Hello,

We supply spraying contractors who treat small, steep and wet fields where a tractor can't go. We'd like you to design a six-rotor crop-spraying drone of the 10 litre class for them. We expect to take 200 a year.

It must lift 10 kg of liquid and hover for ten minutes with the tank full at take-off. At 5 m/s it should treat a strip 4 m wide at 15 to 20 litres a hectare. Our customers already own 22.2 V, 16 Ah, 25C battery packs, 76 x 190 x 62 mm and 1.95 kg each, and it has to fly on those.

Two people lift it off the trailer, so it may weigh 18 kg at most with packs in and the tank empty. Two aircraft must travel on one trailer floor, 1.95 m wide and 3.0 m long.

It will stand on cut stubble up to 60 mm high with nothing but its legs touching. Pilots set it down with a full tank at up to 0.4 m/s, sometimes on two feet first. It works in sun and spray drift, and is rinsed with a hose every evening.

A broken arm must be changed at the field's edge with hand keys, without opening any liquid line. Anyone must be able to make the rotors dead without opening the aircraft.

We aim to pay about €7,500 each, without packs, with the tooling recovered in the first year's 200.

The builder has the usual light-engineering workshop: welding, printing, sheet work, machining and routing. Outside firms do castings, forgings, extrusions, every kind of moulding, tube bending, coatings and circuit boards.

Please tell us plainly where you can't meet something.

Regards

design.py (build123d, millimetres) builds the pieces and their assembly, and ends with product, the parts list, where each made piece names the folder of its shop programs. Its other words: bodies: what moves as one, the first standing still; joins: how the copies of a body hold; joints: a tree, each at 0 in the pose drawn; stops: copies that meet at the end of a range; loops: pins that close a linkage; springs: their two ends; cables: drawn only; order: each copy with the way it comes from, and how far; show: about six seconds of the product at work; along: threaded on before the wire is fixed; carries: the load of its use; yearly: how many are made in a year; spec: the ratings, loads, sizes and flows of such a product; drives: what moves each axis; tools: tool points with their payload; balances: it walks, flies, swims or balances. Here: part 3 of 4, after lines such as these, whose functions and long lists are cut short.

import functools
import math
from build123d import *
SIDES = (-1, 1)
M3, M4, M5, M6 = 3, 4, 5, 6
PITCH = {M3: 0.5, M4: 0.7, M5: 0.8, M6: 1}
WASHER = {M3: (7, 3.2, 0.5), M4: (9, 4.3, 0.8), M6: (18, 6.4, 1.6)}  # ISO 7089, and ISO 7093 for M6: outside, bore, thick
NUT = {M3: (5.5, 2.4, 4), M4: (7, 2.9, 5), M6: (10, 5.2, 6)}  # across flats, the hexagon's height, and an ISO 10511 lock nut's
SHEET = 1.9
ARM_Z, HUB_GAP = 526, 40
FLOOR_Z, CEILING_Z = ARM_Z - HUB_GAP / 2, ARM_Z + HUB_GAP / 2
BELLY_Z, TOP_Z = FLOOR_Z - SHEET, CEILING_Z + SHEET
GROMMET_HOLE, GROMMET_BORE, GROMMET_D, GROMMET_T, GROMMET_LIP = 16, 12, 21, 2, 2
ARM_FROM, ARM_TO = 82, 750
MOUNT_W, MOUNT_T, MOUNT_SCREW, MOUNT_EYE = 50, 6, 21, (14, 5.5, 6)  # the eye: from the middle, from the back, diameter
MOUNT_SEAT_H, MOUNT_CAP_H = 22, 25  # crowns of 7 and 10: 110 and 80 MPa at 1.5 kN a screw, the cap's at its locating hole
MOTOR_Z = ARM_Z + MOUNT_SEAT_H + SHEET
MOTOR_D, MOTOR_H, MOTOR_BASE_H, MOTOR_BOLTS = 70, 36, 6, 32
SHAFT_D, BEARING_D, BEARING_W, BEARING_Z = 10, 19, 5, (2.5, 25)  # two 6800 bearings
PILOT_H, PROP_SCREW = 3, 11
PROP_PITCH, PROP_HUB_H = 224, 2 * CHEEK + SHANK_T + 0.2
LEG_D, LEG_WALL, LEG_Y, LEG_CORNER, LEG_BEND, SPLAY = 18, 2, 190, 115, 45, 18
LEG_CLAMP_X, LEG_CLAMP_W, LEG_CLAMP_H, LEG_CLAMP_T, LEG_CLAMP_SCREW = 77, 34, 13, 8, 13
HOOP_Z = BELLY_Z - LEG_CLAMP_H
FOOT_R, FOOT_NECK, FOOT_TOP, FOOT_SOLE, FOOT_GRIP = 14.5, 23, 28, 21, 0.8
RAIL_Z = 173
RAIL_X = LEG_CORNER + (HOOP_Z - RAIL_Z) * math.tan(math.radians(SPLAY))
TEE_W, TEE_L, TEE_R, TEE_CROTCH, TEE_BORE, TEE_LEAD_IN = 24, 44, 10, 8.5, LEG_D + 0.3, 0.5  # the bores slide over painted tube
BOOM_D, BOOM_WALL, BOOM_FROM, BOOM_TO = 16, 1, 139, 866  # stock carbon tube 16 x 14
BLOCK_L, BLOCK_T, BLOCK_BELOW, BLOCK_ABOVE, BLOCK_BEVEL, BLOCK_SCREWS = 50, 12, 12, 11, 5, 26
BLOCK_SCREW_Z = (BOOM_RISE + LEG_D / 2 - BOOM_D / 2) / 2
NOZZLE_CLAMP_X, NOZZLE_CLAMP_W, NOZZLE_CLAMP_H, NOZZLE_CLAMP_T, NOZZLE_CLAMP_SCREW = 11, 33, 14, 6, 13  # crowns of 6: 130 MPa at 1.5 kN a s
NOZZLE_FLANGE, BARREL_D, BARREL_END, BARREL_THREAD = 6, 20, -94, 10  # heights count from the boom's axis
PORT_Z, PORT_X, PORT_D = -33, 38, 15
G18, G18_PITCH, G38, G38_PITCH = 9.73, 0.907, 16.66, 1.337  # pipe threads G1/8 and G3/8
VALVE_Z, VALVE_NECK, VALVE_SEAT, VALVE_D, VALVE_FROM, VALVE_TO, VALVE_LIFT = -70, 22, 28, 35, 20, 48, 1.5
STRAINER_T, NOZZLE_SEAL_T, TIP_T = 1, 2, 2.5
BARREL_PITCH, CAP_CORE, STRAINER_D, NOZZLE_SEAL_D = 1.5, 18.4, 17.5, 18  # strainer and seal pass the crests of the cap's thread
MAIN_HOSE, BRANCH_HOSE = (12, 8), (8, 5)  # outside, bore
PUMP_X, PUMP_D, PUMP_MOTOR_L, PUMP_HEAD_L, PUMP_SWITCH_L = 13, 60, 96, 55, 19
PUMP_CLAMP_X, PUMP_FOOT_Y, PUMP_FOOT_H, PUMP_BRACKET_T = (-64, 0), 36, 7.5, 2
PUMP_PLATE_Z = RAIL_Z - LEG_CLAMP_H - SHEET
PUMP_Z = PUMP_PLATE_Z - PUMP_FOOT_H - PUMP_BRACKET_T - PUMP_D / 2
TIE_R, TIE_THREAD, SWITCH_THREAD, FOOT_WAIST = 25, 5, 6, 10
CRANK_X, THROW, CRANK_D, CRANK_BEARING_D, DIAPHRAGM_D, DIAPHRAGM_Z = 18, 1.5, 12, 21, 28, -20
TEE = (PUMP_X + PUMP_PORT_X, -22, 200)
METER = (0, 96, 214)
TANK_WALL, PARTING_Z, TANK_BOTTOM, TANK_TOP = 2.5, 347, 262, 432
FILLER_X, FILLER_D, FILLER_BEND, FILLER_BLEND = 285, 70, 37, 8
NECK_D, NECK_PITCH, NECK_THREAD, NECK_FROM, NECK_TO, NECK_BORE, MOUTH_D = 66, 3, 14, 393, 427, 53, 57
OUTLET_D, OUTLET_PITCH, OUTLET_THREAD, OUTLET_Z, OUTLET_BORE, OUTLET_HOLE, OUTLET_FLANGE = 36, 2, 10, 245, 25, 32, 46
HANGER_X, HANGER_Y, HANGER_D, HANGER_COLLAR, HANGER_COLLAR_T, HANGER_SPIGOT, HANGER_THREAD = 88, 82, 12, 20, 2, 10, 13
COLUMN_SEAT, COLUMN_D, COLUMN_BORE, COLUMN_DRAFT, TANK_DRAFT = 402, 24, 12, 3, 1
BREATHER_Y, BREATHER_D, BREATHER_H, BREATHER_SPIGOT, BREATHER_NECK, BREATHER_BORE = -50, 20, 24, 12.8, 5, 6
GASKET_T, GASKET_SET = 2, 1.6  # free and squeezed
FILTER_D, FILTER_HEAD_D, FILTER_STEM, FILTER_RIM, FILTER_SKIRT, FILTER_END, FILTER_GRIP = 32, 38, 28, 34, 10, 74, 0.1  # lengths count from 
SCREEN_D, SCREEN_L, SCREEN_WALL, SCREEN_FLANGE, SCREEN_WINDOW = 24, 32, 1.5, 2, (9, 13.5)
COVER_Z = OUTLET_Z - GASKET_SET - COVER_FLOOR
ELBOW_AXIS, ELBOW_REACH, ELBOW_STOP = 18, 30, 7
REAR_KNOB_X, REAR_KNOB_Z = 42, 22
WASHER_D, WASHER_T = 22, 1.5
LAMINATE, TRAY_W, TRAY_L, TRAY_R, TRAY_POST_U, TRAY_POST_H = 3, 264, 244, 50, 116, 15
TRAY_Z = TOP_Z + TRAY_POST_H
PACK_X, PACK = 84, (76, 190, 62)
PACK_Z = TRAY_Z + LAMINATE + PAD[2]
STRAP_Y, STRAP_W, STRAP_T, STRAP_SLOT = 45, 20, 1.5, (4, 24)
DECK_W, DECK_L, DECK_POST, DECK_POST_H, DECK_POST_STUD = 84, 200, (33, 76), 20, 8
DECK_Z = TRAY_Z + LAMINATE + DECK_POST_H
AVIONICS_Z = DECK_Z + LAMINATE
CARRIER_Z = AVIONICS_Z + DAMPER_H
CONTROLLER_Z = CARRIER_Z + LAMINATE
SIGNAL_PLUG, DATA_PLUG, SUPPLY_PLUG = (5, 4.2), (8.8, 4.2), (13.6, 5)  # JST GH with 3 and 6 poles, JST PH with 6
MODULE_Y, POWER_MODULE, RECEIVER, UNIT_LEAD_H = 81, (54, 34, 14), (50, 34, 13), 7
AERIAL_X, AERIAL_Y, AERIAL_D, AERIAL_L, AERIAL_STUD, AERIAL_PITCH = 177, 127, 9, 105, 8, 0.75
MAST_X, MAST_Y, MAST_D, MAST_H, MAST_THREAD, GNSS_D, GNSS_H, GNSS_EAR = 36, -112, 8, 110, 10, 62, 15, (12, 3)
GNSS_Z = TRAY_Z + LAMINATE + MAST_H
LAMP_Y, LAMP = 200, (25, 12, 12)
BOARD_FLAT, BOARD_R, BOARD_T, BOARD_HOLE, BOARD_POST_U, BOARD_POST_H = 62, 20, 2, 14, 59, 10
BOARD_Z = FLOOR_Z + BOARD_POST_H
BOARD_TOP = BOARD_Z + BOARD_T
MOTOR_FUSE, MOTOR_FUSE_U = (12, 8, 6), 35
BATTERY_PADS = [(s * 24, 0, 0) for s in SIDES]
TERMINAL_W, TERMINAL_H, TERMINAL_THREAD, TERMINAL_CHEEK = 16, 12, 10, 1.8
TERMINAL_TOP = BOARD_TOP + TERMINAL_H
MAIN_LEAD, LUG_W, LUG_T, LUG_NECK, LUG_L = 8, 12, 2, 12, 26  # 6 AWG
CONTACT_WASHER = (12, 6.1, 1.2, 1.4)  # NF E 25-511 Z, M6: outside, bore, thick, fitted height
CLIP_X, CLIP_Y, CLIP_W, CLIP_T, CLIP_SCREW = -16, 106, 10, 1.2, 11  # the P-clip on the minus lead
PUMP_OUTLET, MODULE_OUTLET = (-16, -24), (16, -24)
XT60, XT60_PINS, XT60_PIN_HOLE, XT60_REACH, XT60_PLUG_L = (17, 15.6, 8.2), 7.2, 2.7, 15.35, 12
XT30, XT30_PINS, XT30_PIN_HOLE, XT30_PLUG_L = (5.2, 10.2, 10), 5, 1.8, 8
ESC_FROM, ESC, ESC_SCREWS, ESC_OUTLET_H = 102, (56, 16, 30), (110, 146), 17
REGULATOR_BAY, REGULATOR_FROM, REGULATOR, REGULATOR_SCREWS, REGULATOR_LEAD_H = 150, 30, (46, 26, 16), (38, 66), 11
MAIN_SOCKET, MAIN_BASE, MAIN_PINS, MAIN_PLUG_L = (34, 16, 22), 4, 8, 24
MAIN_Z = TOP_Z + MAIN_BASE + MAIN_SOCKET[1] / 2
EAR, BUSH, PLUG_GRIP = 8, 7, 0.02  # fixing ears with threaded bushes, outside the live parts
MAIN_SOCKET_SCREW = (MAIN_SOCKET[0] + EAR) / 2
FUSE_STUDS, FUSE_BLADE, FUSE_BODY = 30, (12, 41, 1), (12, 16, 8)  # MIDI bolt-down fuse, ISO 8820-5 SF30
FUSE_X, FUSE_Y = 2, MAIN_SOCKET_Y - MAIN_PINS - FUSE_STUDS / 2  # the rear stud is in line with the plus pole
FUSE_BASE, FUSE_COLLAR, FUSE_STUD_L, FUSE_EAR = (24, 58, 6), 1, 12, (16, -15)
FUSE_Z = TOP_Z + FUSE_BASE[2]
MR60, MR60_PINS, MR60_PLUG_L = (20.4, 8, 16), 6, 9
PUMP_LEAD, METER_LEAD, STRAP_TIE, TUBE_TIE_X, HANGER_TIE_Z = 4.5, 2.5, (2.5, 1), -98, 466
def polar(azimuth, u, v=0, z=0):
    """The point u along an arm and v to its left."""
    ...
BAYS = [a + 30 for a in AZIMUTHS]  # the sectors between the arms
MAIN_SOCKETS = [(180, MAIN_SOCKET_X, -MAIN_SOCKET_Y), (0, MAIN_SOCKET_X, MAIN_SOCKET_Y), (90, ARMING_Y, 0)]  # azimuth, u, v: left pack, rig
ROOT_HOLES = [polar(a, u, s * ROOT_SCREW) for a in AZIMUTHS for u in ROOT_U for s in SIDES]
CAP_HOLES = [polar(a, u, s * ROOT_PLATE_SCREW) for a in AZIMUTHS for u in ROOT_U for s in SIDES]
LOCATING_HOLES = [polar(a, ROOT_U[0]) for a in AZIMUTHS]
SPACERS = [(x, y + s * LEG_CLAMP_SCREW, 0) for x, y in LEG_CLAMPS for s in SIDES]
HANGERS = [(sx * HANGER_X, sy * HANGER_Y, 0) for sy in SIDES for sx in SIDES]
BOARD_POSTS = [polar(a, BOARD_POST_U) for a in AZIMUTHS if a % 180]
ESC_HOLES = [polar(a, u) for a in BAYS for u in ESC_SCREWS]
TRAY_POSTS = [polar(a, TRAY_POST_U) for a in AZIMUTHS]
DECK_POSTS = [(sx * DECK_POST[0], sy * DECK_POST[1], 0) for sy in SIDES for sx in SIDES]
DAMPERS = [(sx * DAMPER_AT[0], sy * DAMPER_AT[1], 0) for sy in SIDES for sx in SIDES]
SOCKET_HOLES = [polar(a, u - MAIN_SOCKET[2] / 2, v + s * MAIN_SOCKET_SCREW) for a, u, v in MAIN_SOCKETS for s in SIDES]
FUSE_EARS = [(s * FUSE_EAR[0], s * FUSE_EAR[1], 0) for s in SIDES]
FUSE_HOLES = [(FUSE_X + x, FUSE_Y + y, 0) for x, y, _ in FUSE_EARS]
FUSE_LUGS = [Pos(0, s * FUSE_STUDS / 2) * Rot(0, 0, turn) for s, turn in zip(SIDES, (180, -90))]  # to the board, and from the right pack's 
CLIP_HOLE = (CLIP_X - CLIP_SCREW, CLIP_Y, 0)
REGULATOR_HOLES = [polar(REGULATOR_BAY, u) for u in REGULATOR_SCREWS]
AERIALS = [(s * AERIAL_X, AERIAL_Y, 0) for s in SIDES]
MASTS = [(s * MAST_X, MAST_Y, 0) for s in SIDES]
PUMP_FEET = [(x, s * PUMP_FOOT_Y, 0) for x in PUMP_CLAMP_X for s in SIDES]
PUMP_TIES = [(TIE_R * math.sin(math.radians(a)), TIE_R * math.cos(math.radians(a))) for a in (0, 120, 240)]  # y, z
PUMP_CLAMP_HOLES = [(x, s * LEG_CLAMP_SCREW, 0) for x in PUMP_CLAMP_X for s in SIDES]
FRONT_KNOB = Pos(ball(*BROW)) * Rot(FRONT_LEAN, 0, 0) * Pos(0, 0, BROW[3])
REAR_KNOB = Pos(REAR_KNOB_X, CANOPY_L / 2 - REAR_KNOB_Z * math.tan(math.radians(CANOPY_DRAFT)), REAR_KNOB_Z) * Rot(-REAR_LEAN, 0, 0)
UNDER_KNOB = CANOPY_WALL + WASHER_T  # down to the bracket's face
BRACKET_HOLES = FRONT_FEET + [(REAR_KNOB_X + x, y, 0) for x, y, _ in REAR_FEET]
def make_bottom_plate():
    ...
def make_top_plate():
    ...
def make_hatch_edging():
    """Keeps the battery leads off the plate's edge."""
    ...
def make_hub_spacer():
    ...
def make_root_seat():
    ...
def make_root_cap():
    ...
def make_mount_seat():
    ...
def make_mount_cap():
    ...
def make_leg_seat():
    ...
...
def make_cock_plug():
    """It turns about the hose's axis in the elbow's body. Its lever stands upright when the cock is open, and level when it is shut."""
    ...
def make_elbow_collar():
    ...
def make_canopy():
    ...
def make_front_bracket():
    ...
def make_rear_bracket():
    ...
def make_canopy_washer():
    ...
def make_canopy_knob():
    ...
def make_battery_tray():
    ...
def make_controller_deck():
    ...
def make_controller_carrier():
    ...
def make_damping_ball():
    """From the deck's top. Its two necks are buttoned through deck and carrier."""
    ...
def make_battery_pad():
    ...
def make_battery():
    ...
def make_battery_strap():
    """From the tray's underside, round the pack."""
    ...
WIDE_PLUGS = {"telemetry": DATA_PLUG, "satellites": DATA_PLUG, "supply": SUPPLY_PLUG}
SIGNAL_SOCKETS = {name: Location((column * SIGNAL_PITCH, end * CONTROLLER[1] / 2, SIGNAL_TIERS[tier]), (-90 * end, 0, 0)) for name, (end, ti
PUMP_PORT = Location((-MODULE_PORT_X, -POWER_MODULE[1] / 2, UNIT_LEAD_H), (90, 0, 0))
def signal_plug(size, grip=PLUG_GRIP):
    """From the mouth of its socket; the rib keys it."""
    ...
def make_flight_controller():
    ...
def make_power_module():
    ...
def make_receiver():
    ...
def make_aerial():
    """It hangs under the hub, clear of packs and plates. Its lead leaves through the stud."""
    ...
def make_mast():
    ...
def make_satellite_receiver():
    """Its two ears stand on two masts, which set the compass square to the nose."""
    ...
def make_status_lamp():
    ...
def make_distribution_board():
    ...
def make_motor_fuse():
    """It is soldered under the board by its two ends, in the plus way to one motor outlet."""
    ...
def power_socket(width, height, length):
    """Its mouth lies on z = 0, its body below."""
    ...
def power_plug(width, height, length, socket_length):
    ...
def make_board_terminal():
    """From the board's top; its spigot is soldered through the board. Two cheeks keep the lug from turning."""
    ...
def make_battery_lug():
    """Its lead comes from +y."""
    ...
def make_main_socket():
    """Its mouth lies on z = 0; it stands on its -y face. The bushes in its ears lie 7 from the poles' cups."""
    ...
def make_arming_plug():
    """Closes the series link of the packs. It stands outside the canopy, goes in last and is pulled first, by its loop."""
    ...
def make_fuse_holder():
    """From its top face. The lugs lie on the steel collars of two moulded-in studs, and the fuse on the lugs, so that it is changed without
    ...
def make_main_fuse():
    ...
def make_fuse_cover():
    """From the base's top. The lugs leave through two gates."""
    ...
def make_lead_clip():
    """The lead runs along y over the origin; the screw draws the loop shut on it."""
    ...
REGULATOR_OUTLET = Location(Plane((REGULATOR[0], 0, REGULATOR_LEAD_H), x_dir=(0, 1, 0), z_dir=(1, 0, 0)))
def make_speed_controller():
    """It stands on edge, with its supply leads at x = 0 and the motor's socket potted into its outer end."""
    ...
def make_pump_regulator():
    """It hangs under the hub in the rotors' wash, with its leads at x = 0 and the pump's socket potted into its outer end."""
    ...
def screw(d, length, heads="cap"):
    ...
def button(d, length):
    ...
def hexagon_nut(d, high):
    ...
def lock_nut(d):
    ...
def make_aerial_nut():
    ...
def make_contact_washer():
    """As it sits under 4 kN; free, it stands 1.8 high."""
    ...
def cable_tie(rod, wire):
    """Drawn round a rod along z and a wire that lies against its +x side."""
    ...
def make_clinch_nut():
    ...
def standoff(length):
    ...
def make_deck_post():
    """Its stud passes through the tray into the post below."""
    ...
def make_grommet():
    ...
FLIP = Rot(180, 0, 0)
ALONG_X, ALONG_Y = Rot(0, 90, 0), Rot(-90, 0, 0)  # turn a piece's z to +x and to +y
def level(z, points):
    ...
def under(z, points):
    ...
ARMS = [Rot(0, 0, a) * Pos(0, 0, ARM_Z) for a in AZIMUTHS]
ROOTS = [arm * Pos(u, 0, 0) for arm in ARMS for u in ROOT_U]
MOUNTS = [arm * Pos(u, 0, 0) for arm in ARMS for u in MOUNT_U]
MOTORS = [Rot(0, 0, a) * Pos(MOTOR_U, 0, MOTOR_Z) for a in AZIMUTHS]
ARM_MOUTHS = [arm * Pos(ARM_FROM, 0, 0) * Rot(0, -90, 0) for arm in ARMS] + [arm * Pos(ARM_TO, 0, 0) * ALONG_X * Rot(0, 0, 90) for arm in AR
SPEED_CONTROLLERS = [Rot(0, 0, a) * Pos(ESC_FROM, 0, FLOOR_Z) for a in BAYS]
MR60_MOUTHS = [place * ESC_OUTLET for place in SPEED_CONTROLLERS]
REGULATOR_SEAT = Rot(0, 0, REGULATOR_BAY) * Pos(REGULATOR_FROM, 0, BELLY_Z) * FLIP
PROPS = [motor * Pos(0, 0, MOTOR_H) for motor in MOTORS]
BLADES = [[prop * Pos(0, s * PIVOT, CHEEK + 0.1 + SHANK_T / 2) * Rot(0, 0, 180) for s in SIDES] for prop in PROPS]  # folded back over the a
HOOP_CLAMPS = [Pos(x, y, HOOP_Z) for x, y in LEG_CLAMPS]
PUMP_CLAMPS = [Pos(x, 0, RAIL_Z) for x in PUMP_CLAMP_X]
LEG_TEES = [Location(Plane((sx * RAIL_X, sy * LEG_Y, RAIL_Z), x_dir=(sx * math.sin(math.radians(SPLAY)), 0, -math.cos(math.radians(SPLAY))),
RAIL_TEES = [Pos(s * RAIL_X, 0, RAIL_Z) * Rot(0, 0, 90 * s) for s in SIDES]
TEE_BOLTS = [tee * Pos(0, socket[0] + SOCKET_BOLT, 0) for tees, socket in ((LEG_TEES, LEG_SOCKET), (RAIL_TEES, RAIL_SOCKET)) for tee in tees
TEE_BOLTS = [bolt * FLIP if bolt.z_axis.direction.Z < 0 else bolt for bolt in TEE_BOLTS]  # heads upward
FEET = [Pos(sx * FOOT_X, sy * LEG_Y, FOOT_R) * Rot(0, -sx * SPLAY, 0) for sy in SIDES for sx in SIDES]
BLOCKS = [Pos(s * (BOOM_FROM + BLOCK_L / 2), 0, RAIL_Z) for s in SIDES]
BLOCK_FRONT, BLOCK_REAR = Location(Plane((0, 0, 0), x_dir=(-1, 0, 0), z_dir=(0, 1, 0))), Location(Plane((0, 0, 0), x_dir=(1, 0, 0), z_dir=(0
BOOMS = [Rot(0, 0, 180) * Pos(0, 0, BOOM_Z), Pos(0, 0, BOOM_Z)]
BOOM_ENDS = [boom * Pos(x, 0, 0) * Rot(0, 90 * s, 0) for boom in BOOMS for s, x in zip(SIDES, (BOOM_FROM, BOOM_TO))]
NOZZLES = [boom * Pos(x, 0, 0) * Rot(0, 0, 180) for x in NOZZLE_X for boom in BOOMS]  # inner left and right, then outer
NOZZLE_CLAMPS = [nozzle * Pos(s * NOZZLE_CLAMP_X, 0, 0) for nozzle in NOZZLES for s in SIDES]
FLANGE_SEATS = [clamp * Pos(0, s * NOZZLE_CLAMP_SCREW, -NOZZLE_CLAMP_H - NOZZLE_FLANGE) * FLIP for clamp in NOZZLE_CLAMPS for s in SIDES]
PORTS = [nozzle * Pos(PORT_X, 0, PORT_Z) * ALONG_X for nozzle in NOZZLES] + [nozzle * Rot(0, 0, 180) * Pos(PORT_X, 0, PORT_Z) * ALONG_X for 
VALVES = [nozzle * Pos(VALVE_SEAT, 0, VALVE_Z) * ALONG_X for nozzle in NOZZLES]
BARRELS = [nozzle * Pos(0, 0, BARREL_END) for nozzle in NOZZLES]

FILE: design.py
PUMP = Pos(PUMP_X, 0, PUMP_Z)
ELBOW = Pos(0, 0, COVER_Z) * Rot(0, 180, 0)
LINE_FILTER = Pos(-ELBOW_STOP, 0, ELBOW_Z) * Rot(0, -90, 0)
LID = Pos(FILLER_X, 0, NECK_TO + GASKET_SET)
BREATHER_SEAT = Pos(0, BREATHER_Y, TANK_TOP)
MAIN_CLIPS = [*[Pos(s * (METER_BARB + 7), *METER[1:]) * ALONG_X for s in SIDES], *[Pos(TEE[0], s * (PUMP_BARB + 7), PUMP_Z) * ALONG_Y for s in SIDES[::-1]], Pos(TEE[0], TEE[1] - TEE_BARB - 7, TEE[2]) * ALONG_Y,
              Pos(-ELBOW_STOP - FILTER_END - 7, 0, ELBOW_Z) * ALONG_X]
BRANCH_CLIPS = [Pos(TEE[0] + s * (TEE_BARB + 6), *TEE[1:]) * ALONG_X for s in SIDES]
ROOF = Pos(0, 0, TOP_Z)
KNOBS = [ROOF * FRONT_KNOB, ROOF * REAR_KNOB]
PACKS = [Pos(s * PACK_X, 0, 0) for s in SIDES]
PADS = [Rot(0, 0, a) * Pos(PACK_X, 0, TRAY_Z + LAMINATE) for a in (180, 0)]
XT60_Z = BOARD_TOP + XT60[2] / 2
XT60_MOUTHS = [Location(Plane(polar(a, BOARD_FLAT, 0, XT60_Z), x_dir=polar(a, 0, 1), z_dir=polar(a, 1))) for a in BAYS]
XT30_MOUTHS = [Pos(x, y, BOARD_TOP + XT30[2]) * Rot(0, 0, 90) for x, y in (PUMP_OUTLET, MODULE_OUTLET)]
LUGS = level(TERMINAL_TOP, BATTERY_PADS) + [Pos(FUSE_X, FUSE_Y, FUSE_Z + FUSE_COLLAR) * lug for lug in FUSE_LUGS]
CONTACTS = [lug * Pos(0, 0, LUG_T + blade) for lug, blade in zip(LUGS, (0, 0, FUSE_BLADE[2], FUSE_BLADE[2]))]
OVER_WASHER = Pos(0, 0, CONTACT_WASHER[3])
MAIN_MOUTHS = [Location(Plane(polar(a, u, v, MAIN_Z), x_dir=polar(a, 0, 1), z_dir=polar(a, 1))) for a, u, v in MAIN_SOCKETS]
SIGNAL_MOUTHS = {**{name: Pos(0, 0, CONTROLLER_Z) * socket for name, socket in SIGNAL_SOCKETS.items()}, "pump": Pos(0, MODULE_Y, AVIONICS_Z) * PUMP_PORT}
NARROW = [name for name in SIGNAL_MOUTHS if name not in WIDE_PLUGS]

if __name__ == "__main__":
    def each(piece, places):
        return [place * piece for place in places]

    assembly = Compound(children=[
        Pos(0, 0, BELLY_Z) * make_bottom_plate(),  # Bottom plate-1
        Pos(0, 0, CEILING_Z) * make_top_plate(),  # Top plate-1
        Pos(0, 0, CEILING_Z) * make_hatch_edging(),  # Hatch edging-1
        *each(make_hub_spacer(), level(FLOOR_Z, SPACERS)),  # Hub spacer
        *each(screw(M3, 50), level(TOP_Z, SPACERS)),  # Spacer screw
        Pos(0, 0, FLOOR_Z + (GROMMET_T - SHEET) / 2) * make_grommet(),  # Grommet-1
        *each(make_root_seat(), ROOTS),  # Root seat
        *each(make_root_cap(), [root * FLIP for root in ROOTS]),  # Root cap
        *each(button(M3, 8), under(BELLY_Z, ROOT_HOLES)),  # Seat screw
        *each(screw(M3, 30), level(CEILING_Z, ROOT_HOLES)),  # Root screw
        *each(button(M3, 8), level(TOP_Z, CAP_HOLES)),  # Top plate screw
        *each(make_arm_tube(), ARMS),  # Arm tube
        *each(button(M3, 8), under(BELLY_Z, LOCATING_HOLES)),  # Root locating screw
        *each(button(M3, 12), [mount * FLIP * Pos(0, 0, MOUNT_CAP_H) for mount in MOUNTS[::2]]),  # Mount locating screw
        *each(make_arm_grommet(), ARM_MOUTHS),  # Arm grommet
        *each(power_plug(*MR60[:2], MR60_PLUG_L, MR60[2]), MR60_MOUTHS),  # Motor plug
        *each(make_mount_seat(), [mount * FLIP for mount in MOUNTS]),  # Mount seat
        *each(make_mount_cap(), MOUNTS),  # Mount cap
        *each(make_motor_plate(), [motor * Pos(0, 0, -SHEET) for motor in MOTORS]),  # Motor plate
        *each(button(M3, 8), [mount * Pos(0, s * MOUNT_SCREW, MOTOR_Z - ARM_Z) for mount in MOUNTS for s in SIDES]),  # Motor plate screw
        *each(button(M3, 30), [mount * FLIP * Pos(0, s * MOUNT_SCREW, MOUNT_CAP_H) for mount in MOUNTS for s in SIDES]),  # Mount screw
        *each(make_motor_base(), MOTORS),  # Motor base
        *each(make_motor_stator(), MOTORS),  # Motor stator
        *each(make_motor_bearing(), [motor * Pos(0, 0, z) for motor in MOTORS for z in BEARING_Z]),  # Motor bearing
        *each(make_motor_wave_washer(), [motor * Pos(0, 0, BEARING_Z[1] - 0.5) for motor in MOTORS]),  # Motor wave washer
        *each(make_motor_bell(), MOTORS),  # Motor bell
        *each(button(M4, 8), [motor * Pos(polar(45 + 90 * k, MOTOR_BOLTS / 2, 0, -SHEET - WASHER[M4][2])) * FLIP for motor in MOTORS for k in range(4)]),  # Motor screw
        *each(ring(*WASHER[M4]), [motor * Pos(polar(45 + 90 * k, MOTOR_BOLTS / 2, 0, -SHEET - WASHER[M4][2])) for motor in MOTORS for k in range(4)]),  # Motor washer
        *each(make_propeller_hub(), PROPS),  # Propeller hub
        *each(make_anticlockwise_blade(), [place for pair in BLADES[::2] for place in pair]),  # Anticlockwise blade
        *each(make_clockwise_blade(), [place for pair in BLADES[1::2] for place in pair]),  # Clockwise blade
        *each(ring(*WASHER[M3]), [prop * Pos(0, s * PROP_SCREW, PROP_HUB_H) for prop in PROPS for s in SIDES]),  # Propeller washer
        *each(screw(M3, 20), [prop * Pos(0, s * PROP_SCREW, PROP_HUB_H + WASHER[M3][2]) for prop in PROPS for s in SIDES]),  # Propeller screw
        *each(make_leg_hoop(), [Pos(0, s * LEG_Y, 0) for s in SIDES]),  # Leg hoop
        *each(make_leg_seat(), [clamp * FLIP for clamp in HOOP_CLAMPS] + PUMP_CLAMPS),  # Leg seat
        *each(make_leg_cap(), HOOP_CLAMPS + [clamp * FLIP for clamp in PUMP_CLAMPS]),  # Leg cap
        *each(screw(M3, 18), under(HOOP_Z - LEG_CLAMP_H, SPACERS) + level(RAIL_Z + LEG_CLAMP_H, PUMP_CLAMP_HOLES)),  # Leg screw
        *each(make_side_rail(), [Pos(s * RAIL_X, 0, RAIL_Z) * Rot(0, s * (90 - SPLAY), 0) * Rot(0, 0, 90) for s in SIDES]),  # Side rail
        Pos(0, 0, RAIL_Z) * make_cross_tube(),  # Cross tube-1
        *each(make_leg_tee(), LEG_TEES),  # Leg tee
        *each(make_rail_tee(), RAIL_TEES),  # Rail tee
        *each(button(M4, 30), [tee * Pos(0, -TEE_W / 2, 0) * Rot(90, 0, 0) for tee in LEG_TEES]),  # Rail screw
        *each(button(M4, 30), [bolt * Pos(0, 0, TEE_W / 2) for bolt in TEE_BOLTS]),  # Tee screw
        *each(lock_nut(M4), [bolt * FLIP * Pos(0, 0, TEE_W / 2) for bolt in TEE_BOLTS]),  # Tee nut
        *each(make_foot(), FEET),  # Foot
        *each(ring(*WASHER[M6]), [foot * Pos(0, 0, FOOT_SOLE - FOOT_R) for foot in FEET]),  # Foot washer
        *each(make_boom_block(), [block * BLOCK_FRONT for block in BLOCKS]),  # Boom block
        *each(make_boom_block_cap(), [block * BLOCK_REAR for block in BLOCKS]),  # Boom block cap
        *each(screw(M4, 20), [block * Pos(s * BLOCK_SCREWS / 2, BLOCK_T, BLOCK_SCREW_Z) * ALONG_Y for block in BLOCKS for s in SIDES]),  # Block screw
        *each(make_boom_tube(), BOOMS),  # Boom tube
        *each(make_boom_plug(), BOOM_ENDS),  # Boom plug
        *each(make_nozzle_clamp(), [clamp * FLIP for clamp in NOZZLE_CLAMPS]),  # Nozzle clamp
        *each(make_nozzle_seat(), NOZZLE_CLAMPS),  # Nozzle seat
        *each(screw(M3, 20), [clamp * Pos(0, s * NOZZLE_CLAMP_SCREW, NOZZLE_CLAMP_H) for clamp in NOZZLE_CLAMPS for s in SIDES]),  # Nozzle screw
        *each(ring(*WASHER[M3]), FLANGE_SEATS),  # Flange washer
        *each(button(M3, 12), [seat * Pos(0, 0, WASHER[M3][2]) for seat in FLANGE_SEATS]),  # Flange screw
        *each(make_inner_nozzle_body(), NOZZLES[:2]),  # Inner nozzle body
        *each(make_end_nozzle_body(), NOZZLES[2:]),  # End nozzle body
        *each(make_drip_valve_cap(), VALVES),  # Drip valve cap
        *each(make_drip_valve_diaphragm(), VALVES),  # Drip valve diaphragm
        *each(make_drip_valve_spring(), [valve * Pos(0, 0, 3) for valve in VALVES]),  # Drip valve spring
        *each(make_nozzle_strainer(), BARRELS),  # Nozzle strainer
        *each(make_nozzle_seal(), [barrel * Pos(0, 0, 0.15 - STRAINER_T - NOZZLE_SEAL_T) for barrel in BARRELS]),  # Nozzle seal
        *each(make_spray_tip(), [barrel * Pos(0, 0, TIP_SEAT + TIP_T) for barrel in BARRELS]),  # Spray tip
        *each(make_nozzle_cap(), BARRELS),  # Nozzle cap
        *each(make_nozzle_fitting(), PORTS),  # Nozzle fitting
        *each(make_nozzle_fitting_collar(), PORTS),  # Nozzle fitting collar
        Pos(0, 0, PUMP_PLATE_Z) * make_pump_plate(),  # Pump plate-1
        *each(button(M3, 8), under(PUMP_PLATE_Z, PUMP_CLAMP_HOLES)),  # Pump plate screw
        PUMP * make_pump_motor(),  # Pump motor-1
        PUMP * make_pump_rotor(),  # Pump rotor-1
        PUMP * Pos(CRANK_X - 2.5, THROW, 0) * ALONG_X * make_pump_bearing(),  # Pump bearing-1
        PUMP * make_pump_diaphragm(),  # Pump diaphragm-1
        PUMP * make_pump_head(),  # Pump head-1
        PUMP * make_pump_switch(),  # Pump switch-1
        *each(screw(M4, PUMP_HEAD_L + TIE_THREAD), [PUMP * Pos(PUMP_HEAD_L, *tie) * ALONG_X for tie in PUMP_TIES]),  # Pump head screw
        *each(make_pump_foot(), level(PUMP_PLATE_Z, PUMP_FEET)),  # Pump foot
        *each(button(M4, 8), level(PUMP_PLATE_Z + SHEET, PUMP_FEET)),  # Pump screw
        Pos(METER) * make_flow_meter(),  # Flow meter-1
        Pos(TEE) * make_hose_tee(),  # Hose tee-1
        make_tank_hose(),  # Tank hose-1
        make_suction_hose(),  # Suction hose-1
        make_delivery_hose(),  # Delivery hose-1
        make_left_hose(),  # Left hose-1
        make_right_hose(),  # Right hose-1
        *each(make_boom_hose(), [boom * Pos(0, 0, PORT_Z) for boom in BOOMS]),  # Boom hose
        *each(hose_clip(MAIN_HOSE[0]), MAIN_CLIPS),  # Main hose clip
        *each(hose_clip(BRANCH_HOSE[0]), BRANCH_CLIPS),  # Branch hose clip
        make_tank(),  # Tank-1
        Pos(FILLER_X, 0, NECK_FROM) * make_filler_neck(),  # Filler neck-1
        Pos(0, 0, TANK_BOTTOM) * FLIP * make_outlet_boss(),  # Outlet boss-1
        *each(make_tank_hanger(), level(TANK_TOP, HANGERS)),  # Tank hanger
        *each(button(M6, 12), level(FLOOR_Z, HANGERS) + under(COLUMN_SEAT - WASHER[M6][2], HANGERS)),  # Hanger screw
        *each(ring(*WASHER[M6]), level(COLUMN_SEAT - WASHER[M6][2], HANGERS)),  # Tank washer
        BREATHER_SEAT * make_breather_grommet(),  # Breather grommet-1
        BREATHER_SEAT * Pos(0, 0, GROMMET_LIP) * make_breather(),  # Breather-1
        Pos(TUBE_TIE_X, 0, RAIL_Z) * ALONG_X * Rot(0, 0, 90) * cable_tie(LEG_D, PUMP_LEAD),  # Tube tie-1
        Pos(-HANGER_X, HANGER_Y, HANGER_TIE_Z) * cable_tie(HANGER_D, PUMP_LEAD),  # Left hanger tie-1
        Pos(HANGER_X, HANGER_Y, HANGER_TIE_Z) * Rot(0, 0, 180) * cable_tie(HANGER_D, METER_LEAD),  # Right hanger tie-1
        LID * make_filler_cap(),  # Filler cap-1
        LID * Pos(0, 0, -(GASKET_SET + GASKET_T) / 2) * make_cap_gasket(),  # Cap gasket-1
        Pos(0, 0, OUTLET_Z - (GASKET_SET + GASKET_T) / 2) * make_outlet_gasket(),  # Outlet gasket-1
        LINE_FILTER * make_filter_head(),  # Filter head-1
        LINE_FILTER * make_filter_screen(),  # Filter screen-1
        LINE_FILTER * make_filter_cup(),  # Filter cup-1
        Pos(0, 0, COVER_Z) * make_outlet_cover(),  # Outlet cover-1
        ELBOW * make_elbow_stud(),  # Elbow stud-1
        ELBOW * make_elbow_body(),  # Elbow body-1
        ELBOW * make_cock_plug(),  # Cock plug-1
        ELBOW * make_elbow_collar(),  # Elbow collar-1
        ROOF * make_canopy(),  # Canopy-1
        ROOF * make_front_bracket(),  # Front bracket-1
        ROOF * Pos(REAR_KNOB_X, 0, 0) * make_rear_bracket(),  # Rear bracket-1
        *each(button(M3, 10), level(TOP_Z + SHEET, BRACKET_HOLES)),  # Bracket screw
        *each(lock_nut(M3), under(CEILING_Z, BRACKET_HOLES + [CLIP_HOLE])),  # Lock nut
        *each(make_clinch_nut(), [knob * Pos(0, 0, -UNDER_KNOB - SHEET) * FLIP for knob in KNOBS]),  # Clinch nut
        *each(make_canopy_washer(), [knob * Pos(0, 0, z) for z in (-UNDER_KNOB, 0) for knob in KNOBS]),  # Canopy washer

        *each(make_canopy_knob(), [knob * Pos(0, 0, WASHER_T) for knob in KNOBS]),  # Canopy knob
        *each(standoff(BOARD_POST_H), level(FLOOR_Z, BOARD_POSTS)),  # Board post
        Pos(0, 0, BOARD_Z) * make_distribution_board(),  # Distribution board-1
        *each(make_motor_fuse(), [Rot(0, 0, a) * Pos(MOTOR_FUSE_U, 0, BOARD_Z) * FLIP for a in BAYS]),  # Motor fuse
        *each(button(M3, 6), under(BELLY_Z, BOARD_POSTS) + level(BOARD_TOP, BOARD_POSTS)),  # Board screw
        *each(power_socket(XT60[1], XT60[2], XT60[0]), XT60_MOUTHS),  # Arm socket
        *each(power_plug(XT60[1], XT60[2], XT60_PLUG_L, XT60[0]), XT60_MOUTHS),  # Arm plug
        *each(power_socket(XT30[1], XT30[0], XT30[2]), XT30_MOUTHS),  # Auxiliary socket
        *each(power_plug(XT30[1], XT30[0], XT30_PLUG_L, XT30[2]), [*XT30_MOUTHS, REGULATOR_SEAT * REGULATOR_OUTLET]),  # Auxiliary plug
        *each(make_board_terminal(), level(BOARD_TOP, BATTERY_PADS)),  # Board terminal
        *each(make_battery_lug(), LUGS),  # Battery lug
        *each(make_contact_washer(), CONTACTS),  # Contact washer
        *each(button(M6, 12), [seat * OVER_WASHER for seat in CONTACTS[:2]]),  # Terminal screw
        REGULATOR_SEAT * make_pump_regulator(),  # Pump regulator-1
        *each(make_speed_controller(), SPEED_CONTROLLERS),  # Speed controller
        *each(button(M3, 8), under(BELLY_Z, ESC_HOLES) + level(FLOOR_Z, REGULATOR_HOLES)),  # Controller screw
        Pos(0, LAMP_Y, FLOOR_Z) * make_status_lamp(),  # Status lamp-1
        *each(make_main_socket(), MAIN_MOUTHS),  # Battery socket
        *each(power_plug(*MAIN_SOCKET[:2], MAIN_PLUG_L, MAIN_SOCKET[2]), MAIN_MOUTHS[:2]),  # Battery plug
        MAIN_MOUTHS[2] * make_arming_plug(),  # Arming plug-1
        Pos(FUSE_X, FUSE_Y, FUSE_Z) * make_fuse_holder(),  # Fuse holder-1
        Pos(FUSE_X, FUSE_Y, FUSE_Z + FUSE_COLLAR + LUG_T) * make_main_fuse(),  # Main fuse-1
        *each(hexagon_nut(M6, NUT[M6][1]), [seat * OVER_WASHER for seat in CONTACTS[2:]]),  # Fuse nut
        Pos(FUSE_X, FUSE_Y, FUSE_Z) * make_fuse_cover(),  # Fuse cover-1
        Pos(CLIP_X, CLIP_Y, TOP_Z) * make_lead_clip(),  # Lead clip-1
        Pos(CLIP_HOLE) * Pos(0, 0, TOP_Z + 2 * CLIP_T) * button(M3, 10),  # Clip screw-1
        *each(button(M3, 8), under(CEILING_Z, SOCKET_HOLES + FUSE_HOLES)),  # Socket screw
        *each(standoff(TRAY_POST_H), level(TOP_Z, TRAY_POSTS + DECK_POSTS)),  # Tray post
        Pos(0, 0, TRAY_Z) * make_battery_tray(),  # Battery tray-1
        *each(button(M3, 8), under(CEILING_Z, TRAY_POSTS + DECK_POSTS) + level(TRAY_Z + LAMINATE, TRAY_POSTS)),  # Tray screw
        *each(make_battery_pad(), PADS),  # Battery pad
        *each(make_battery(), [pack * Pos(0, 0, PACK_Z) for pack in PACKS]),  # Battery
        *each(make_battery_strap(), [pack * Pos(0, s * STRAP_Y, TRAY_Z) for pack in PACKS for s in SIDES]),  # Battery strap
        *each(make_deck_post(), level(TRAY_Z + LAMINATE, DECK_POSTS)),  # Deck post
        Pos(0, 0, DECK_Z) * make_controller_deck(),  # Controller deck-1
        *each(button(M3, 8), level(AVIONICS_Z, DECK_POSTS)),  # Deck screw
        *each(make_damping_ball(), level(AVIONICS_Z, DAMPERS)),  # Damping ball
        Pos(0, 0, CARRIER_Z) * make_controller_carrier(),  # Controller carrier-1
        Pos(0, 0, CONTROLLER_Z) * make_flight_controller(),  # Flight controller-1
        *each(signal_plug(SIGNAL_PLUG), [SIGNAL_MOUTHS[name] for name in NARROW]),  # Signal plug
        *each(signal_plug(DATA_PLUG), [SIGNAL_MOUTHS[name] for name in ("telemetry", "satellites")]),  # Data plug
        SIGNAL_MOUTHS["supply"] * signal_plug(SUPPLY_PLUG),  # Supply plug-1
        Pos(0, MODULE_Y, AVIONICS_Z) * make_power_module(),  # Power module-1
        Pos(0, -MODULE_Y, AVIONICS_Z) * make_receiver(),  # Receiver-1
        *each(make_aerial(), level(BELLY_Z, AERIALS)),  # Aerial
        *each(make_aerial_nut(), level(FLOOR_Z, AERIALS)),  # Aerial nut
        *each(make_mast(), level(TRAY_Z + LAMINATE, MASTS)),  # Mast
        *each(button(M4, 10), under(TRAY_Z, MASTS) + level(GNSS_Z + GNSS_EAR[1], MASTS)),  # Mast screw
        Pos(0, MAST_Y, GNSS_Z) * make_satellite_receiver(),  # Satellite receiver-1
    ])


# ---------------------------------------------------------------- the product

def of(piece, *numbers):
    return [f"{piece}-{n}" for n in numbers]


def span(piece, first, last):
    return of(piece, *range(first, last + 1))


def spot(place, *point):
    return list((place * Pos(*point)).position) if point else list(place.position)


def way(place, *direction):
    return list((place * Pos(*direction)).position - place.position)


def thread(male, d, start, end, pitch=None):
    return {"male": male, "d": d, "pitch": pitch or PITCH[d], "from": list(start), "to": list(end)}


def made(name, material, finish, **more):
    return {name: {"folder": name.lower().replace(" ", "_"), "material": material, "finish": finish, **more}}


def bought(name, what, material, finish, grams, **more):
    return {name: {"bought": what, "material": material, "finish": finish, "grams": grams, **more}}


def stainless(what, *names, grade=304):
    return {name: {"bought": what, "material": f"stainless steel {grade}", "finish": "stainless steel"} for name in names}


def hexagon_post(name, length, grams):
    return bought(name, f"hexagon standoff M3 x {length}, female-female, 5.5 across flats, aluminium", "aluminium", BLACK, grams,
                  threads=[thread(False, M3, (0, 0, z), (0, 0, length / 2)) for z in (0, length)])


def pu_hose(name, size, grams):
    return bought(name, f"polyurethane hose {size[0]} x {size[1]}, clear, 8 bar", "TPU", "clear", grams, flexible=True, tube=size[0])


ALU, HARD_ALU, BLACK, IVORY = "aluminium 6061-T6", "aluminium 7075-T6", "black anodised", "#eeeadc plastic"
CARBON = "#232226 plastic"
MOTOR = "brushless outrunner motor 6215, 180 KV, 12S, 25 A rated, 50 A peak"
PROPELLER = "folding propeller 23 x 8.8 inch with friction hinges, carbon nylon, either hand"
PUMP_UNIT = "diaphragm pump with DC motor 12 V 60 W, 5 l/min, 5 bar, with pressure switch and rubber feet"
NOZZLE = "flange-mount nozzle body with diaphragm drip valve 0.7 bar, G1/8 ports"
FITTING = "push-to-connect liquid coupling G1/8 for 8 mm hose, FKM seals, 10 bar"
TIES = {"Tube tie": "Cross tube-1", "Left hanger tie": "Tank hanger-3", "Right hanger tie": "Tank hanger-4"}
TANK_ELBOW = "push-to-connect angle cock G3/8 for 12 mm hose, with lever, FKM seals, 10 bar"
FILTER_UNIT = "line filter 50 mesh, 15 cm2, screwed housing, 12 mm stem and tail for 12 x 8 hose"


def nozzle_threads(ports):
    return [*[thread(False, G18, (s * PORT_X, 0, PORT_Z), (s * (PORT_X - 8), 0, PORT_Z), G18_PITCH) for s in ports],
            thread(True, VALVE_NECK, (VALVE_SEAT, 0, VALVE_Z), (VALVE_FROM - 2, 0, VALVE_Z), 1.5),
            thread(True, BARREL_D, (0, 0, BARREL_END), (0, 0, BARREL_END + BARREL_THREAD + 2), BARREL_PITCH)]


PIECES = {
    **made("Bottom plate", HARD_ALU, BLACK), **made("Top plate", HARD_ALU, BLACK), **made("Hub spacer", ALU, "#b3201c anodised"),
    **made("Root seat", ALU, BLACK), **made("Root cap", ALU, BLACK),
    **made("Mount seat", ALU, BLACK), **made("Mount cap", ALU, BLACK), **made("Motor plate", HARD_ALU, BLACK), **made("Arm grommet", "rubber EPDM", "black rubber"),
    **made("Leg hoop", ALU, "white paint"), **made("Side rail", ALU, "white paint"), **made("Cross tube", ALU, "white paint"),
    **made("Leg tee", ALU, "white paint"), **made("Rail tee", ALU, "white paint"),
    **made("Leg seat", ALU, BLACK), **made("Leg cap", ALU, BLACK), **made("Foot", "rubber EPDM", "black rubber"),
    **made("Boom block", ALU, BLACK), **made("Boom block cap", ALU, BLACK),
    **made("Nozzle clamp", ALU, BLACK), **made("Nozzle seat", ALU, BLACK), **made("Pump plate", ALU, BLACK),
    **made("Tank", "HDPE", IVORY), **made("Filler neck", "HDPE", IVORY), **made("Outlet boss", "HDPE", IVORY), **made("Tank hanger", ALU, "anodised aluminium"),
    **made("Filler cap", "PP", "white plastic"), **made("Outlet cover", "acetal (POM)", "black plastic"),
    **made("Cap gasket", "rubber FKM", "black rubber"), **made("Outlet gasket", "rubber FKM", "black rubber"),
    **made("Canopy", "ASA", "#f4f3ee plastic"), **made("Canopy washer", "rubber EPDM", "black rubber"),
    **made("Front bracket", "aluminium 5052-H32", BLACK), **made("Rear bracket", "aluminium 5052-H32", BLACK),
    **made("Battery tray", "phenolic laminate", "black plastic"), **made("Controller deck", "phenolic laminate", "black plastic"),
    **made("Controller carrier", "phenolic laminate", "black plastic"),
    **made("Battery pad", "foam", "black foam"), **made("Mast", ALU, BLACK), **made("Distribution board", "FR4", "green"),
    **bought("Arm tube", f"roll-wrapped carbon fibre tube 30 x 27, cut to {ARM_TO - ARM_FROM} and drilled", "carbon fibre", CARBON, 139),
    **bought("Boom tube", f"roll-wrapped carbon fibre tube 16 x 14, cut to {BOOM_TO - BOOM_FROM}", "carbon fibre", CARBON, 53),
    **bought("Motor base", MOTOR, "aluminium 7075", BLACK, 52, threads=[thread(False, M4, polar(45 + 90 * k, MOTOR_BOLTS / 2), polar(45 + 90 * k, MOTOR_BOLTS / 2, 0, MOTOR_BASE_H)) for k in range(4)]),
    **bought("Motor stator", MOTOR, "copper on silicon steel", "copper", 185),
    **bought("Motor bearing", MOTOR, "bearing steel", "steel", 5),
    **bought("Motor wave washer", MOTOR, "spring steel", "steel", 0.3),
    **bought("Motor bell", MOTOR, "aluminium and steel", BLACK, 118, threads=[thread(False, M3, (0, s * PROP_SCREW, MOTOR_H), (0, s * PROP_SCREW, MOTOR_H - 6)) for s in SIDES]),
    **bought("Propeller hub", PROPELLER, "aluminium 7075", BLACK, 42),
    **bought("Anticlockwise blade", PROPELLER, "PA6-GF30", "#2b2b2e plastic", 35), **bought("Clockwise blade", PROPELLER, "PA6-GF30", "#2b2b2e plastic", 35),
    **bought("Speed controller", "brushless speed controller 60 A, 6S to 14S, potted, with MR60 motor socket", "aluminium", BLACK, 68,
             threads=[thread(False, M3, (u - ESC_FROM, 0, 0), (u - ESC_FROM, 0, BUSH)) for u in ESC_SCREWS]),
    **bought("Pump regulator", "step-down pump speed controller, 6S to 14S in, 0 to 12 V out by PWM signal, 10 A, 15 A peak, soft start, potted, with XT30 socket", "aluminium", BLACK, 42,
             threads=[thread(False, M3, (u - REGULATOR_FROM, 0, 0), (u - REGULATOR_FROM, 0, BUSH)) for u in REGULATOR_SCREWS]),
    **bought("Pump motor", PUMP_UNIT, "steel", "black paint", 230, threads=[thread(False, M4, (0, *tie), (-TIE_THREAD - 2, *tie)) for tie in PUMP_TIES]),
    **bought("Pump rotor", PUMP_UNIT, "copper on silicon steel", "copper", 170),
    **bought("Pump bearing", PUMP_UNIT, "bearing steel", "steel", 6), **bought("Pump diaphragm", PUMP_UNIT, "acetal (POM)", "black plastic", 5),
    **bought("Pump head", PUMP_UNIT, "PP", "#ddd6c0 plastic", 95, threads=[thread(False, G18, (PUMP_HEAD_L, 0, 0), (PUMP_HEAD_L - SWITCH_THREAD - 2, 0, 0), G18_PITCH)]),
    **bought("Pump switch", PUMP_UNIT, "PP", "black plastic", 20, threads=[thread(True, G18, (PUMP_HEAD_L, 0, 0), (PUMP_HEAD_L - SWITCH_THREAD, 0, 0), G18_PITCH)]),
    **bought("Pump head screw", PUMP_UNIT, "stainless steel 304", "stainless steel", 6, threads=[thread(True, M4, (0, 0, -PUMP_HEAD_L - TIE_THREAD), (0, 0, 15 - PUMP_HEAD_L))]),
    **bought("Pump foot", PUMP_UNIT, "rubber on a threaded bush", "black rubber", 4, threads=[thread(False, M4, (0, 0, 0), (0, 0, 0.5 - PUMP_FOOT_H))]),
    **bought("Inner nozzle body", NOZZLE, "PP", "black plastic", 35, threads=nozzle_threads(SIDES)),
    **bought("End nozzle body", NOZZLE, "PP", "black plastic", 32, threads=nozzle_threads((1,))),
    **bought("Drip valve cap", NOZZLE, "PP", "black plastic", 11, threads=[thread(False, VALVE_NECK, (0, 0, VALVE_FROM - VALVE_SEAT), (0, 0, 0), 1.5)]),
    **bought("Drip valve diaphragm", NOZZLE, "rubber FKM", "black rubber", 1.5),
    **bought("Drip valve spring", NOZZLE, "stainless steel 304", "stainless steel", 0.6),
    **bought("Nozzle strainer", "nozzle strainer, 100 mesh, flange 17.5", "PP", "blue plastic", 1), **bought("Nozzle seal", "flat seal 18 x 8 x 2, FKM", "rubber FKM", "black rubber", 0.7),
    **bought("Spray tip", "flat fan spray tip 110 degrees, size 015, 0.6 l/min at 3 bar", "acetal (POM)", "grey plastic", 2),
    **bought("Nozzle cap", "winged nozzle cap M20 x 1.5", "PP", "#128a4c plastic", 8, threads=[thread(False, BARREL_D, (0, 0, BARREL_THREAD), (0, 0, -2), BARREL_PITCH)]),
    **bought("Nozzle fitting", FITTING, "brass", "brass", 16.3, threads=[thread(True, G18, (0, 0, 0), (0, 0, -6), G18_PITCH)]),
    **bought("Nozzle fitting collar", FITTING, "pom", "blue plastic", 0.42),
    **bought("Elbow stud", TANK_ELBOW, "brass", "nickel", 25.5, threads=[thread(True, G38, (0, 0, 0), (0, 0, -8), G38_PITCH)]),
    **bought("Elbow body", TANK_ELBOW, "pbt", "black plastic", 11.6), **bought("Elbow collar", TANK_ELBOW, "pom", "blue plastic", 0.82),
    **bought("Cock plug", TANK_ELBOW, "acetal (POM)", "red plastic", 4.8),
    **bought("Flow meter", "Hall flow meter 0.3 to 6 l/min, 5 V, 8 mm tails", "acetal (POM)", "black plastic", 28),
    **bought("Hose tee", "barbed reducing tee for 8-12-8 hose", "acetal (POM)", "white plastic", 4),
    **pu_hose("Tank hose", MAIN_HOSE, 19), **pu_hose("Suction hose", MAIN_HOSE, 16), **pu_hose("Delivery hose", MAIN_HOSE, 13),
    **pu_hose("Left hose", BRANCH_HOSE, 15), **pu_hose("Right hose", BRANCH_HOSE, 13), **pu_hose("Boom hose", BRANCH_HOSE, 17),
    **bought("Main hose clip", "single-ear hose clip 12 mm", "stainless steel 304", "stainless steel", 1.3, flexible=True),
    **bought("Branch hose clip", "single-ear hose clip 8 mm", "stainless steel 304", "stainless steel", 1, flexible=True),
    **bought("Filter head", FILTER_UNIT, "PP", "black plastic", 8, threads=[thread(False, FILTER_D, (0, 0, FILTER_RIM + FILTER_SKIRT), (0, 0, FILTER_RIM - SCREEN_FLANGE), 2)]),
    **bought("Filter screen", FILTER_UNIT, "PP", "white plastic", 2.5),
    **bought("Filter cup", FILTER_UNIT, "PP", "white plastic", 8.5, threads=[thread(True, FILTER_D, (0, 0, FILTER_RIM), (0, 0, FILTER_RIM + FILTER_SKIRT + 2), 2)]),
    **bought("Breather", "tank breather with float valve, push-in for a 12 mm grommet", "acetal (POM)", "white plastic", 6),
    **bought("Breather grommet", "top-hat tank seal for a 16 mm hole and a 12 mm fitting, FKM", "rubber FKM", "black rubber", 1.7, flexible=True),
    **bought("Boom plug", "tube end plug or cap, plug for tube dia. 16 x 1-2", "polyethylene", "black plastic", 1, flexible=True),
    **bought("Fuse holder", "holder for a MIDI fuse, two collared M6 studs 30 apart, 200 A 70 V", "PA6-GF30", "black plastic", 24,
             threads=[*[thread(False, M3, (x, y, -FUSE_BASE[2]), (x, y, 0)) for x, y, _ in FUSE_EARS], *[thread(True, M6, spot(lug, 0, 0, FUSE_COLLAR), spot(lug, 0, 0, FUSE_STUD_L)) for lug in FUSE_LUGS]]),
    **bought("Fuse cover", "snap-on cover of the MIDI holder, with end and side gates", "PA6", "black plastic", 6),
    **bought("Main fuse", "MIDI bolt-down fuse 175 A 70 V, slow, breaks 2500 A, M6 holes", "copper", "tin", 5),
    **bought("Motor fuse", "surface-mount fuse 60 A 75 V, breaks 1500 A, 12 x 8 x 6", "copper", "tin", 2),
    **bought("Contact washer", "conical contact washer NF E 25-511 Z, M6, 12 x 1.2, 1.8 high when free", "stainless spring steel 301", "stainless steel", 0.8),
    **bought("Lead clip", "P-clip 8 mm, 10 wide, for an M3 screw, nylon", "PA6", "black plastic", 0.7),
    **bought("Battery", "lithium polymer battery 6S 22.2 V 16 Ah 25C, with protection board for charging and thermistor", "lithium polymer", "#30343a plastic", 1950),
    **bought("Battery strap", "hook-and-loop battery strap 20 x 350", "fabric", "#b3201c fabric", 7, flexible=True),
    **bought("Battery socket", "anti-spark battery socket with fixing ears, 2 poles, 180 A, 400 A peak", "PA6", "yellow plastic", 22,
             threads=[thread(False, M3, *[(s * MAIN_SOCKET_SCREW, up - MAIN_SOCKET[1] / 2 - MAIN_BASE, -MAIN_SOCKET[2] / 2) for up in (0, BUSH)]) for s in SIDES]),
    **bought("Battery plug", "anti-spark battery plug, 2 poles, 180 A, 400 A peak", "PA6", "yellow plastic", 19),
    **bought("Arming plug", "anti-spark shorting plug with pull loop, 2 poles, 180 A, 400 A peak", "PA6", "red plastic", 26),
    **bought("Board terminal", "solder-in screw terminal M6 with lug guide, 300 A, tinned brass", "brass", "tin", 24, threads=[thread(False, M6, (0, 0, TERMINAL_H), (0, 0, TERMINAL_H - TERMINAL_THREAD))]),
    **bought("Battery lug", "tubular cable lug 16 mm2 for M6, tinned copper, in heat-shrink", "copper", "tin", 6),
    **bought("Arm socket", "XT60PW board socket, 60 A", "PA6", "yellow plastic", 4), **bought("Arm plug", "XT60 plug, 60 A", "PA6", "yellow plastic", 4),
    **bought("Motor plug", "MR60 plug, 3 poles, 30 A, 60 A peak", "PA6", "black plastic", 3.5),
    **bought("Auxiliary socket", "XT30UPB board socket, 15 A", "PA6", "yellow plastic", 1), **bought("Auxiliary plug", "XT30 plug, 15 A", "PA6", "yellow plastic", 1),
    **bought("Signal plug", "latching signal plug JST GH, 3 poles", "PA6", "white plastic", 0.2), **bought("Data plug", "latching signal plug JST GH, 6 poles", "PA6", "white plastic", 0.3),
    **bought("Supply plug", "keyed plug JST PH, 6 poles of 2 A, two each for 5 V and ground", "PA6", "white plastic", 0.4),
    **bought("Flight controller", "agricultural flight controller 5 V, with gyros, accelerometers and barometer", "aluminium", "grey anodised", 80),
    **bought("Power module", "power module 12S to 5 V 3 A, with voltage sensing and PWM pump signal", "aluminium", BLACK, 40),
    **bought("Receiver", "2.4 GHz control and telemetry receiver 5 V, two aerial jacks, for two transmitters", "ABS", "black plastic", 22),
    **bought("Aerial", "2.4 GHz bulkhead whip aerial with lead and MCX plug, M6 x 0.75", "TPU", "black plastic", 9, threads=[thread(True, M6, (0, 0, 0), (0, 0, AERIAL_STUD), AERIAL_PITCH)]),
    **bought("Satellite receiver", "GNSS receiver with compass, 5 V, two fixing ears", "ABS", "black plastic", 42),
    **bought("Status lamp", "status lamp 5 V 0.5 W", "PC", "black plastic", 8),
    **bought("Grommet", "rubber grommet for a 16 mm hole, 16 x 12, 2 mm panel", "rubber", "black rubber", 1.3, flexible=True),
    **bought("Hatch edging", "edge protection U profile for 2 mm sheet, 440 long", "rubber EPDM", "black rubber", 5, flexible=True),
    **{name: entry for name in TIES for entry in bought(name, "cable tie 2.5 x 100, nylon, 80 N", "pa66", "natural white nylon", 0.3, flexible=True).values()},
    **bought("Canopy knob", "knurled thumb screw M5 x 10, low, head 20 x 4", "stainless steel 303", "blackened steel", 10.8, threads=[thread(True, M5, (0, 0, 0), (0, 0, -10))]),
    **hexagon_post("Board post", BOARD_POST_H, 0.56), **hexagon_post("Tray post", TRAY_POST_H, 0.84),
    **bought("Deck post", f"hexagon standoff M3 x {DECK_POST_H}, male-female, stud {DECK_POST_STUD}, 5.5 across flats, aluminium", "aluminium", BLACK, 1.4,
             threads=[thread(True, M3, (0, 0, 0), (0, 0, -DECK_POST_STUD)), thread(False, M3, (0, 0, DECK_POST_H), (0, 0, DECK_POST_H / 2))]),
    **bought("Damping ball", "hollow silicone damping ball 13 x 10 for 7 mm holes in 3 mm plates, 0.4 N/mm", "silicone", "blue rubber", 1, flexible=True),
    **{name: entry for name in ("Tank washer", "Foot washer") for entry in bought(name, "large or penny washer ISO7093 M6, 18 x 1.6", "stainless steel 304", "stainless steel", 2.8).values()},
    **stainless("ISO7380 M3x6", "Board screw"), **stainless("ISO7380 M3x10", "Bracket screw", "Clip screw"), **stainless("ISO7380 M3x12", "Mount locating screw", "Flange screw"),
    **stainless("ISO7380 M3x8", "Seat screw", "Root locating screw", "Top plate screw", "Motor plate screw", "Pump plate screw", "Controller screw", "Socket screw", "Tray screw", "Deck screw"),
    **stainless("ISO7380 M3x30", "Mount screw"), **stainless("ISO4762 M3x18", "Leg screw"), **stainless("ISO4762 M3x20", "Nozzle screw"),  # at 0.9 N m: 1.5 kN each
    **stainless("ISO4762 M3x20", "Propeller screw"), **stainless("ISO4035 M6x0.75", "Aerial nut"),
    **stainless("ISO7380 M6x12", "Terminal screw"), **stainless("ISO4032 M6", "Fuse nut"),  # at 4.5 N m: 4 kN, of which 0.01 of settling costs 4%
    **stainless("ISO4762 M3x30", "Root screw", grade=316),  # A4-80 at 1.3 N m: a cap then grips with 1.7 kN, against 0.54 kN at full thrust
    **stainless("ISO4762 M3x50", "Spacer screw"),
    **stainless("ISO7380 M4x8", "Motor screw", "Pump screw"), **stainless("ISO7380 M4x10", "Mast screw"), **stainless("ISO7380 M4x30", "Rail screw", "Tee screw"),
    **stainless("ISO4762 M4x20", "Block screw"), **stainless("ISO7380 M6x12", "Hanger screw"), **stainless("ISO7089 M4", "Motor washer"), **stainless("ISO7089 M3", "Propeller washer", "Flange washer"),
    **stainless("ISO10511 M3", "Lock nut"), **stainless("ISO10511 M4", "Tee nut"), **stainless("CLINCH M5", "Clinch nut"),
}

SIX, FOUR = range(1, 7), range(1, 5)
NOZZLE_BODIES = of("Inner nozzle body", 1, 2) + of("End nozzle body", 1, 2)
SIGNAL_PLUGS = {**dict(zip(NARROW, span("Signal plug", 1, len(NARROW)))), "telemetry": "Data plug-1", "satellites": "Data plug-2", "supply": "Supply plug-1"}
PUMP_PARTS = ["Pump motor-1", "Pump rotor-1", "Pump bearing-1", "Pump diaphragm-1", "Pump head-1", "Pump switch-1", *span("Pump head screw", 1, 3), *span("Pump foot", 1, 4)]


def pair(piece, n):
    return of(piece, 2 * n - 1, 2 * n)


def blades_of(n):
    return pair("Anticlockwise blade" if n % 2 else "Clockwise blade", (n + 1) // 2)


BLADE_NAMES = [(n, k, f"blade {n}{'ab'[k]}") for n in SIX for k in (0, 1)]
BODIES = {"frame": ["Bottom plate-1"],
          **{f"rotor {n}": [f"Motor bell-{n}", f"Propeller hub-{n}", *pair("Propeller washer", n), *pair("Propeller screw", n)] for n in SIX},
          **{name: [blades_of(n)[k]] for n, k, name in BLADE_NAMES},
          "cock": ["Cock plug-1"],
          "pump shaft": ["Pump rotor-1", "Pump bearing-1"], "pump diaphragm": ["Pump diaphragm-1"],
          **{f"drip valve {n}": [f"Drip valve diaphragm-{n}"] for n in FOUR}}

JOINTS = [
    *[{"name": f"rotor {n}", "type": "hinge", "on": "frame", "moves": f"rotor {n}", "at": spot(PROPS[n - 1]), "axis": [0, 0, 1]} for n in SIX],
    # At rest the fork's friction holds a blade; in flight its own pull holds it out, at 90
    *[{"name": name, "type": "hinge", "on": f"rotor {n}", "moves": name, "at": spot(BLADES[n - 1][k]), "axis": [0, 0, -SIDES[k]], "range": [0, 180],
       "holds_by": [f"Propeller hub-{n}", blades_of(n)[k]]} for n, k, name in BLADE_NAMES],
    {"name": "pump", "type": "hinge", "on": "frame", "moves": "pump shaft", "at": spot(PUMP), "axis": [1, 0, 0]},
    {"name": "cock", "type": "hinge", "on": "frame", "moves": "cock", "at": spot(ELBOW, 0, 0, ELBOW_AXIS), "axis": [1, 0, 0], "holds_by": ["Elbow body-1", "Cock plug-1"]},
    {"name": "pump stroke", "type": "slide", "on": "frame", "moves": "pump diaphragm", "at": spot(PUMP, CRANK_X, 0, DIAPHRAGM_Z), "axis": [0, 0, 1], "range": [-THROW, THROW]},
    *[{"name": f"drip valve {n}", "type": "slide", "on": "frame", "moves": f"drip valve {n}", "at": spot(VALVES[n - 1]), "axis": way(VALVES[n - 1], 0, 0, 1), "range": [0, VALVE_LIFT], "holds_by": "load"} for n in FOUR],
]

JOINS = [
    *[[f"Arm tube-{n}", half, "clamp"] for n in SIX for piece in ("Root seat", "Root cap", "Mount seat", "Mount cap") for half in pair(piece, n)],
    *[[f"Arm grommet-{k}", f"Arm tube-{n}", "press"] for n in SIX for k in (n, n + 6)],
    *[[held, f"{half}-{n}", "clamp"] for n, held in enumerate(of("Leg hoop", 1, 1, 2, 2) + of("Cross tube", 1, 1), 1) for half in ("Leg seat", "Leg cap")],
    # The tees are bonded with epoxy as well as screwed
    *[[f"Leg tee-{n}", held, "glue"] for n in FOUR for held in (f"Leg hoop-{2 - n % 2}", f"Side rail-{(n + 1) // 2}")],
    *[[f"Rail tee-{n}", held, "glue"] for n in (1, 2) for held in (f"Side rail-{n}", "Cross tube-1")],
    *[[f"Foot-{n}", held, "press"] for n in FOUR for held in (f"Leg hoop-{(n + 1) // 2}", f"Foot washer-{n}")],
    *[[held, f"{half}-{n}", "clamp"] for n in (1, 2) for half in ("Boom block", "Boom block cap") for held in ("Cross tube-1", f"Boom tube-{n}")],
    *[[f"Boom tube-{2 - n % 2}", half, "clamp"] for n in FOUR for half in pair("Nozzle clamp", n) + pair("Nozzle seat", n)],
    *[[plug, f"Boom tube-{n}", "press"] for n in (1, 2) for plug in pair("Boom plug", n)],
    # A push-in fitting holds its hose by the teeth of a collet, which the collar releases
    *[[line, f"Nozzle fitting collar-{n}", "press"] for n, line in enumerate(["Left hose-1", "Right hose-1", *of("Boom hose", 1, 2, 1, 2)], 1)],
    ["Filter head-1", "Elbow collar-1", "press"],
    ["Filler neck-1", "Tank-1", "weld"], ["Outlet boss-1", "Tank-1", "weld"],  # spin-welded
    ["Breather grommet-1", "Tank-1", "snap"], ["Breather-1", "Breather grommet-1", "press"],
    *[[line, other, "clamp" if other is clip else "press"] for line, tail, clip in [
        ("Tank hose-1", "Filter cup-1", "Main hose clip-6"), ("Tank hose-1", "Flow meter-1", "Main hose clip-1"), ("Suction hose-1", "Flow meter-1", "Main hose clip-2"), ("Suction hose-1", "Pump head-1", "Main hose clip-3"),
        ("Delivery hose-1", "Pump head-1", "Main hose clip-4"), ("Delivery hose-1", "Hose tee-1", "Main hose clip-5"),
        ("Left hose-1", "Hose tee-1", "Branch hose clip-1"), ("Right hose-1", "Hose tee-1", "Branch hose clip-2")] for other in (tail, clip)],
    ["Grommet-1", "Bottom plate-1", "snap"], ["Hatch edging-1", "Top plate-1", "snap"], ["Fuse cover-1", "Fuse holder-1", "snap"],
    *[[f"Damping ball-{n}", plate, "snap"] for n in FOUR for plate in ("Controller deck-1", "Controller carrier-1")],
    *[[f"{tie}-1", held, "tie"] for tie, held in TIES.items()],
    *[[f"{piece}-{n}", held, how] for n, held in enumerate(["Front bracket-1", "Rear bracket-1"], 1) for piece, how in (("Clinch nut", "press"), ("Canopy washer", "glue"))],
    *[[socket, "Distribution board-1", "solder"] for socket in span("Motor fuse", 1, 6) + span("Arm socket", 1, 6) + span("Auxiliary socket", 1, 2) + span("Board terminal", 1, 2)],
    # Plugs hold by their sprung contacts and are pulled by hand
    *[[f"{kind} plug-{n}", f"{kind} socket-{n}", "press"] for kind, count in (("Arm", 6), ("Auxiliary", 2), ("Battery", 2)) for n in range(1, count + 1)],
    *[[f"Motor plug-{n}", f"Speed controller-{n}", "press"] for n in SIX], ["Auxiliary plug-3", "Pump regulator-1", "press"], ["Arming plug-1", "Battery socket-3", "press"],
    *[[plug, "Power module-1" if name == "pump" else "Flight controller-1", "press"] for name, plug in SIGNAL_PLUGS.items()],
    # Electronics and pads stick on double-sided foam tape, which is not drawn
    *[[unit, "Controller deck-1", "glue"] for unit in ("Power module-1", "Receiver-1")], ["Flight controller-1", "Controller carrier-1", "glue"], ["Status lamp-1", "Bottom plate-1", "glue"],
    *[[pad, "Battery tray-1", "glue"] for pad in of("Battery pad", 1, 2)],
    *[[strap, held, "tie"] for n in (1, 2) for strap in pair("Battery strap", n) for held in (f"Battery-{n}", "Battery tray-1")],  # closed by hook and loop
]


def put(copies, direction=None, travel=30):
    step = {"put": [copies] if isinstance(copies, str) else copies}
    return {**step, "from": list(direction), "travel": travel} if direction else step


def threaded(copies):
    return {"put": copies, "in_place": "threaded"}
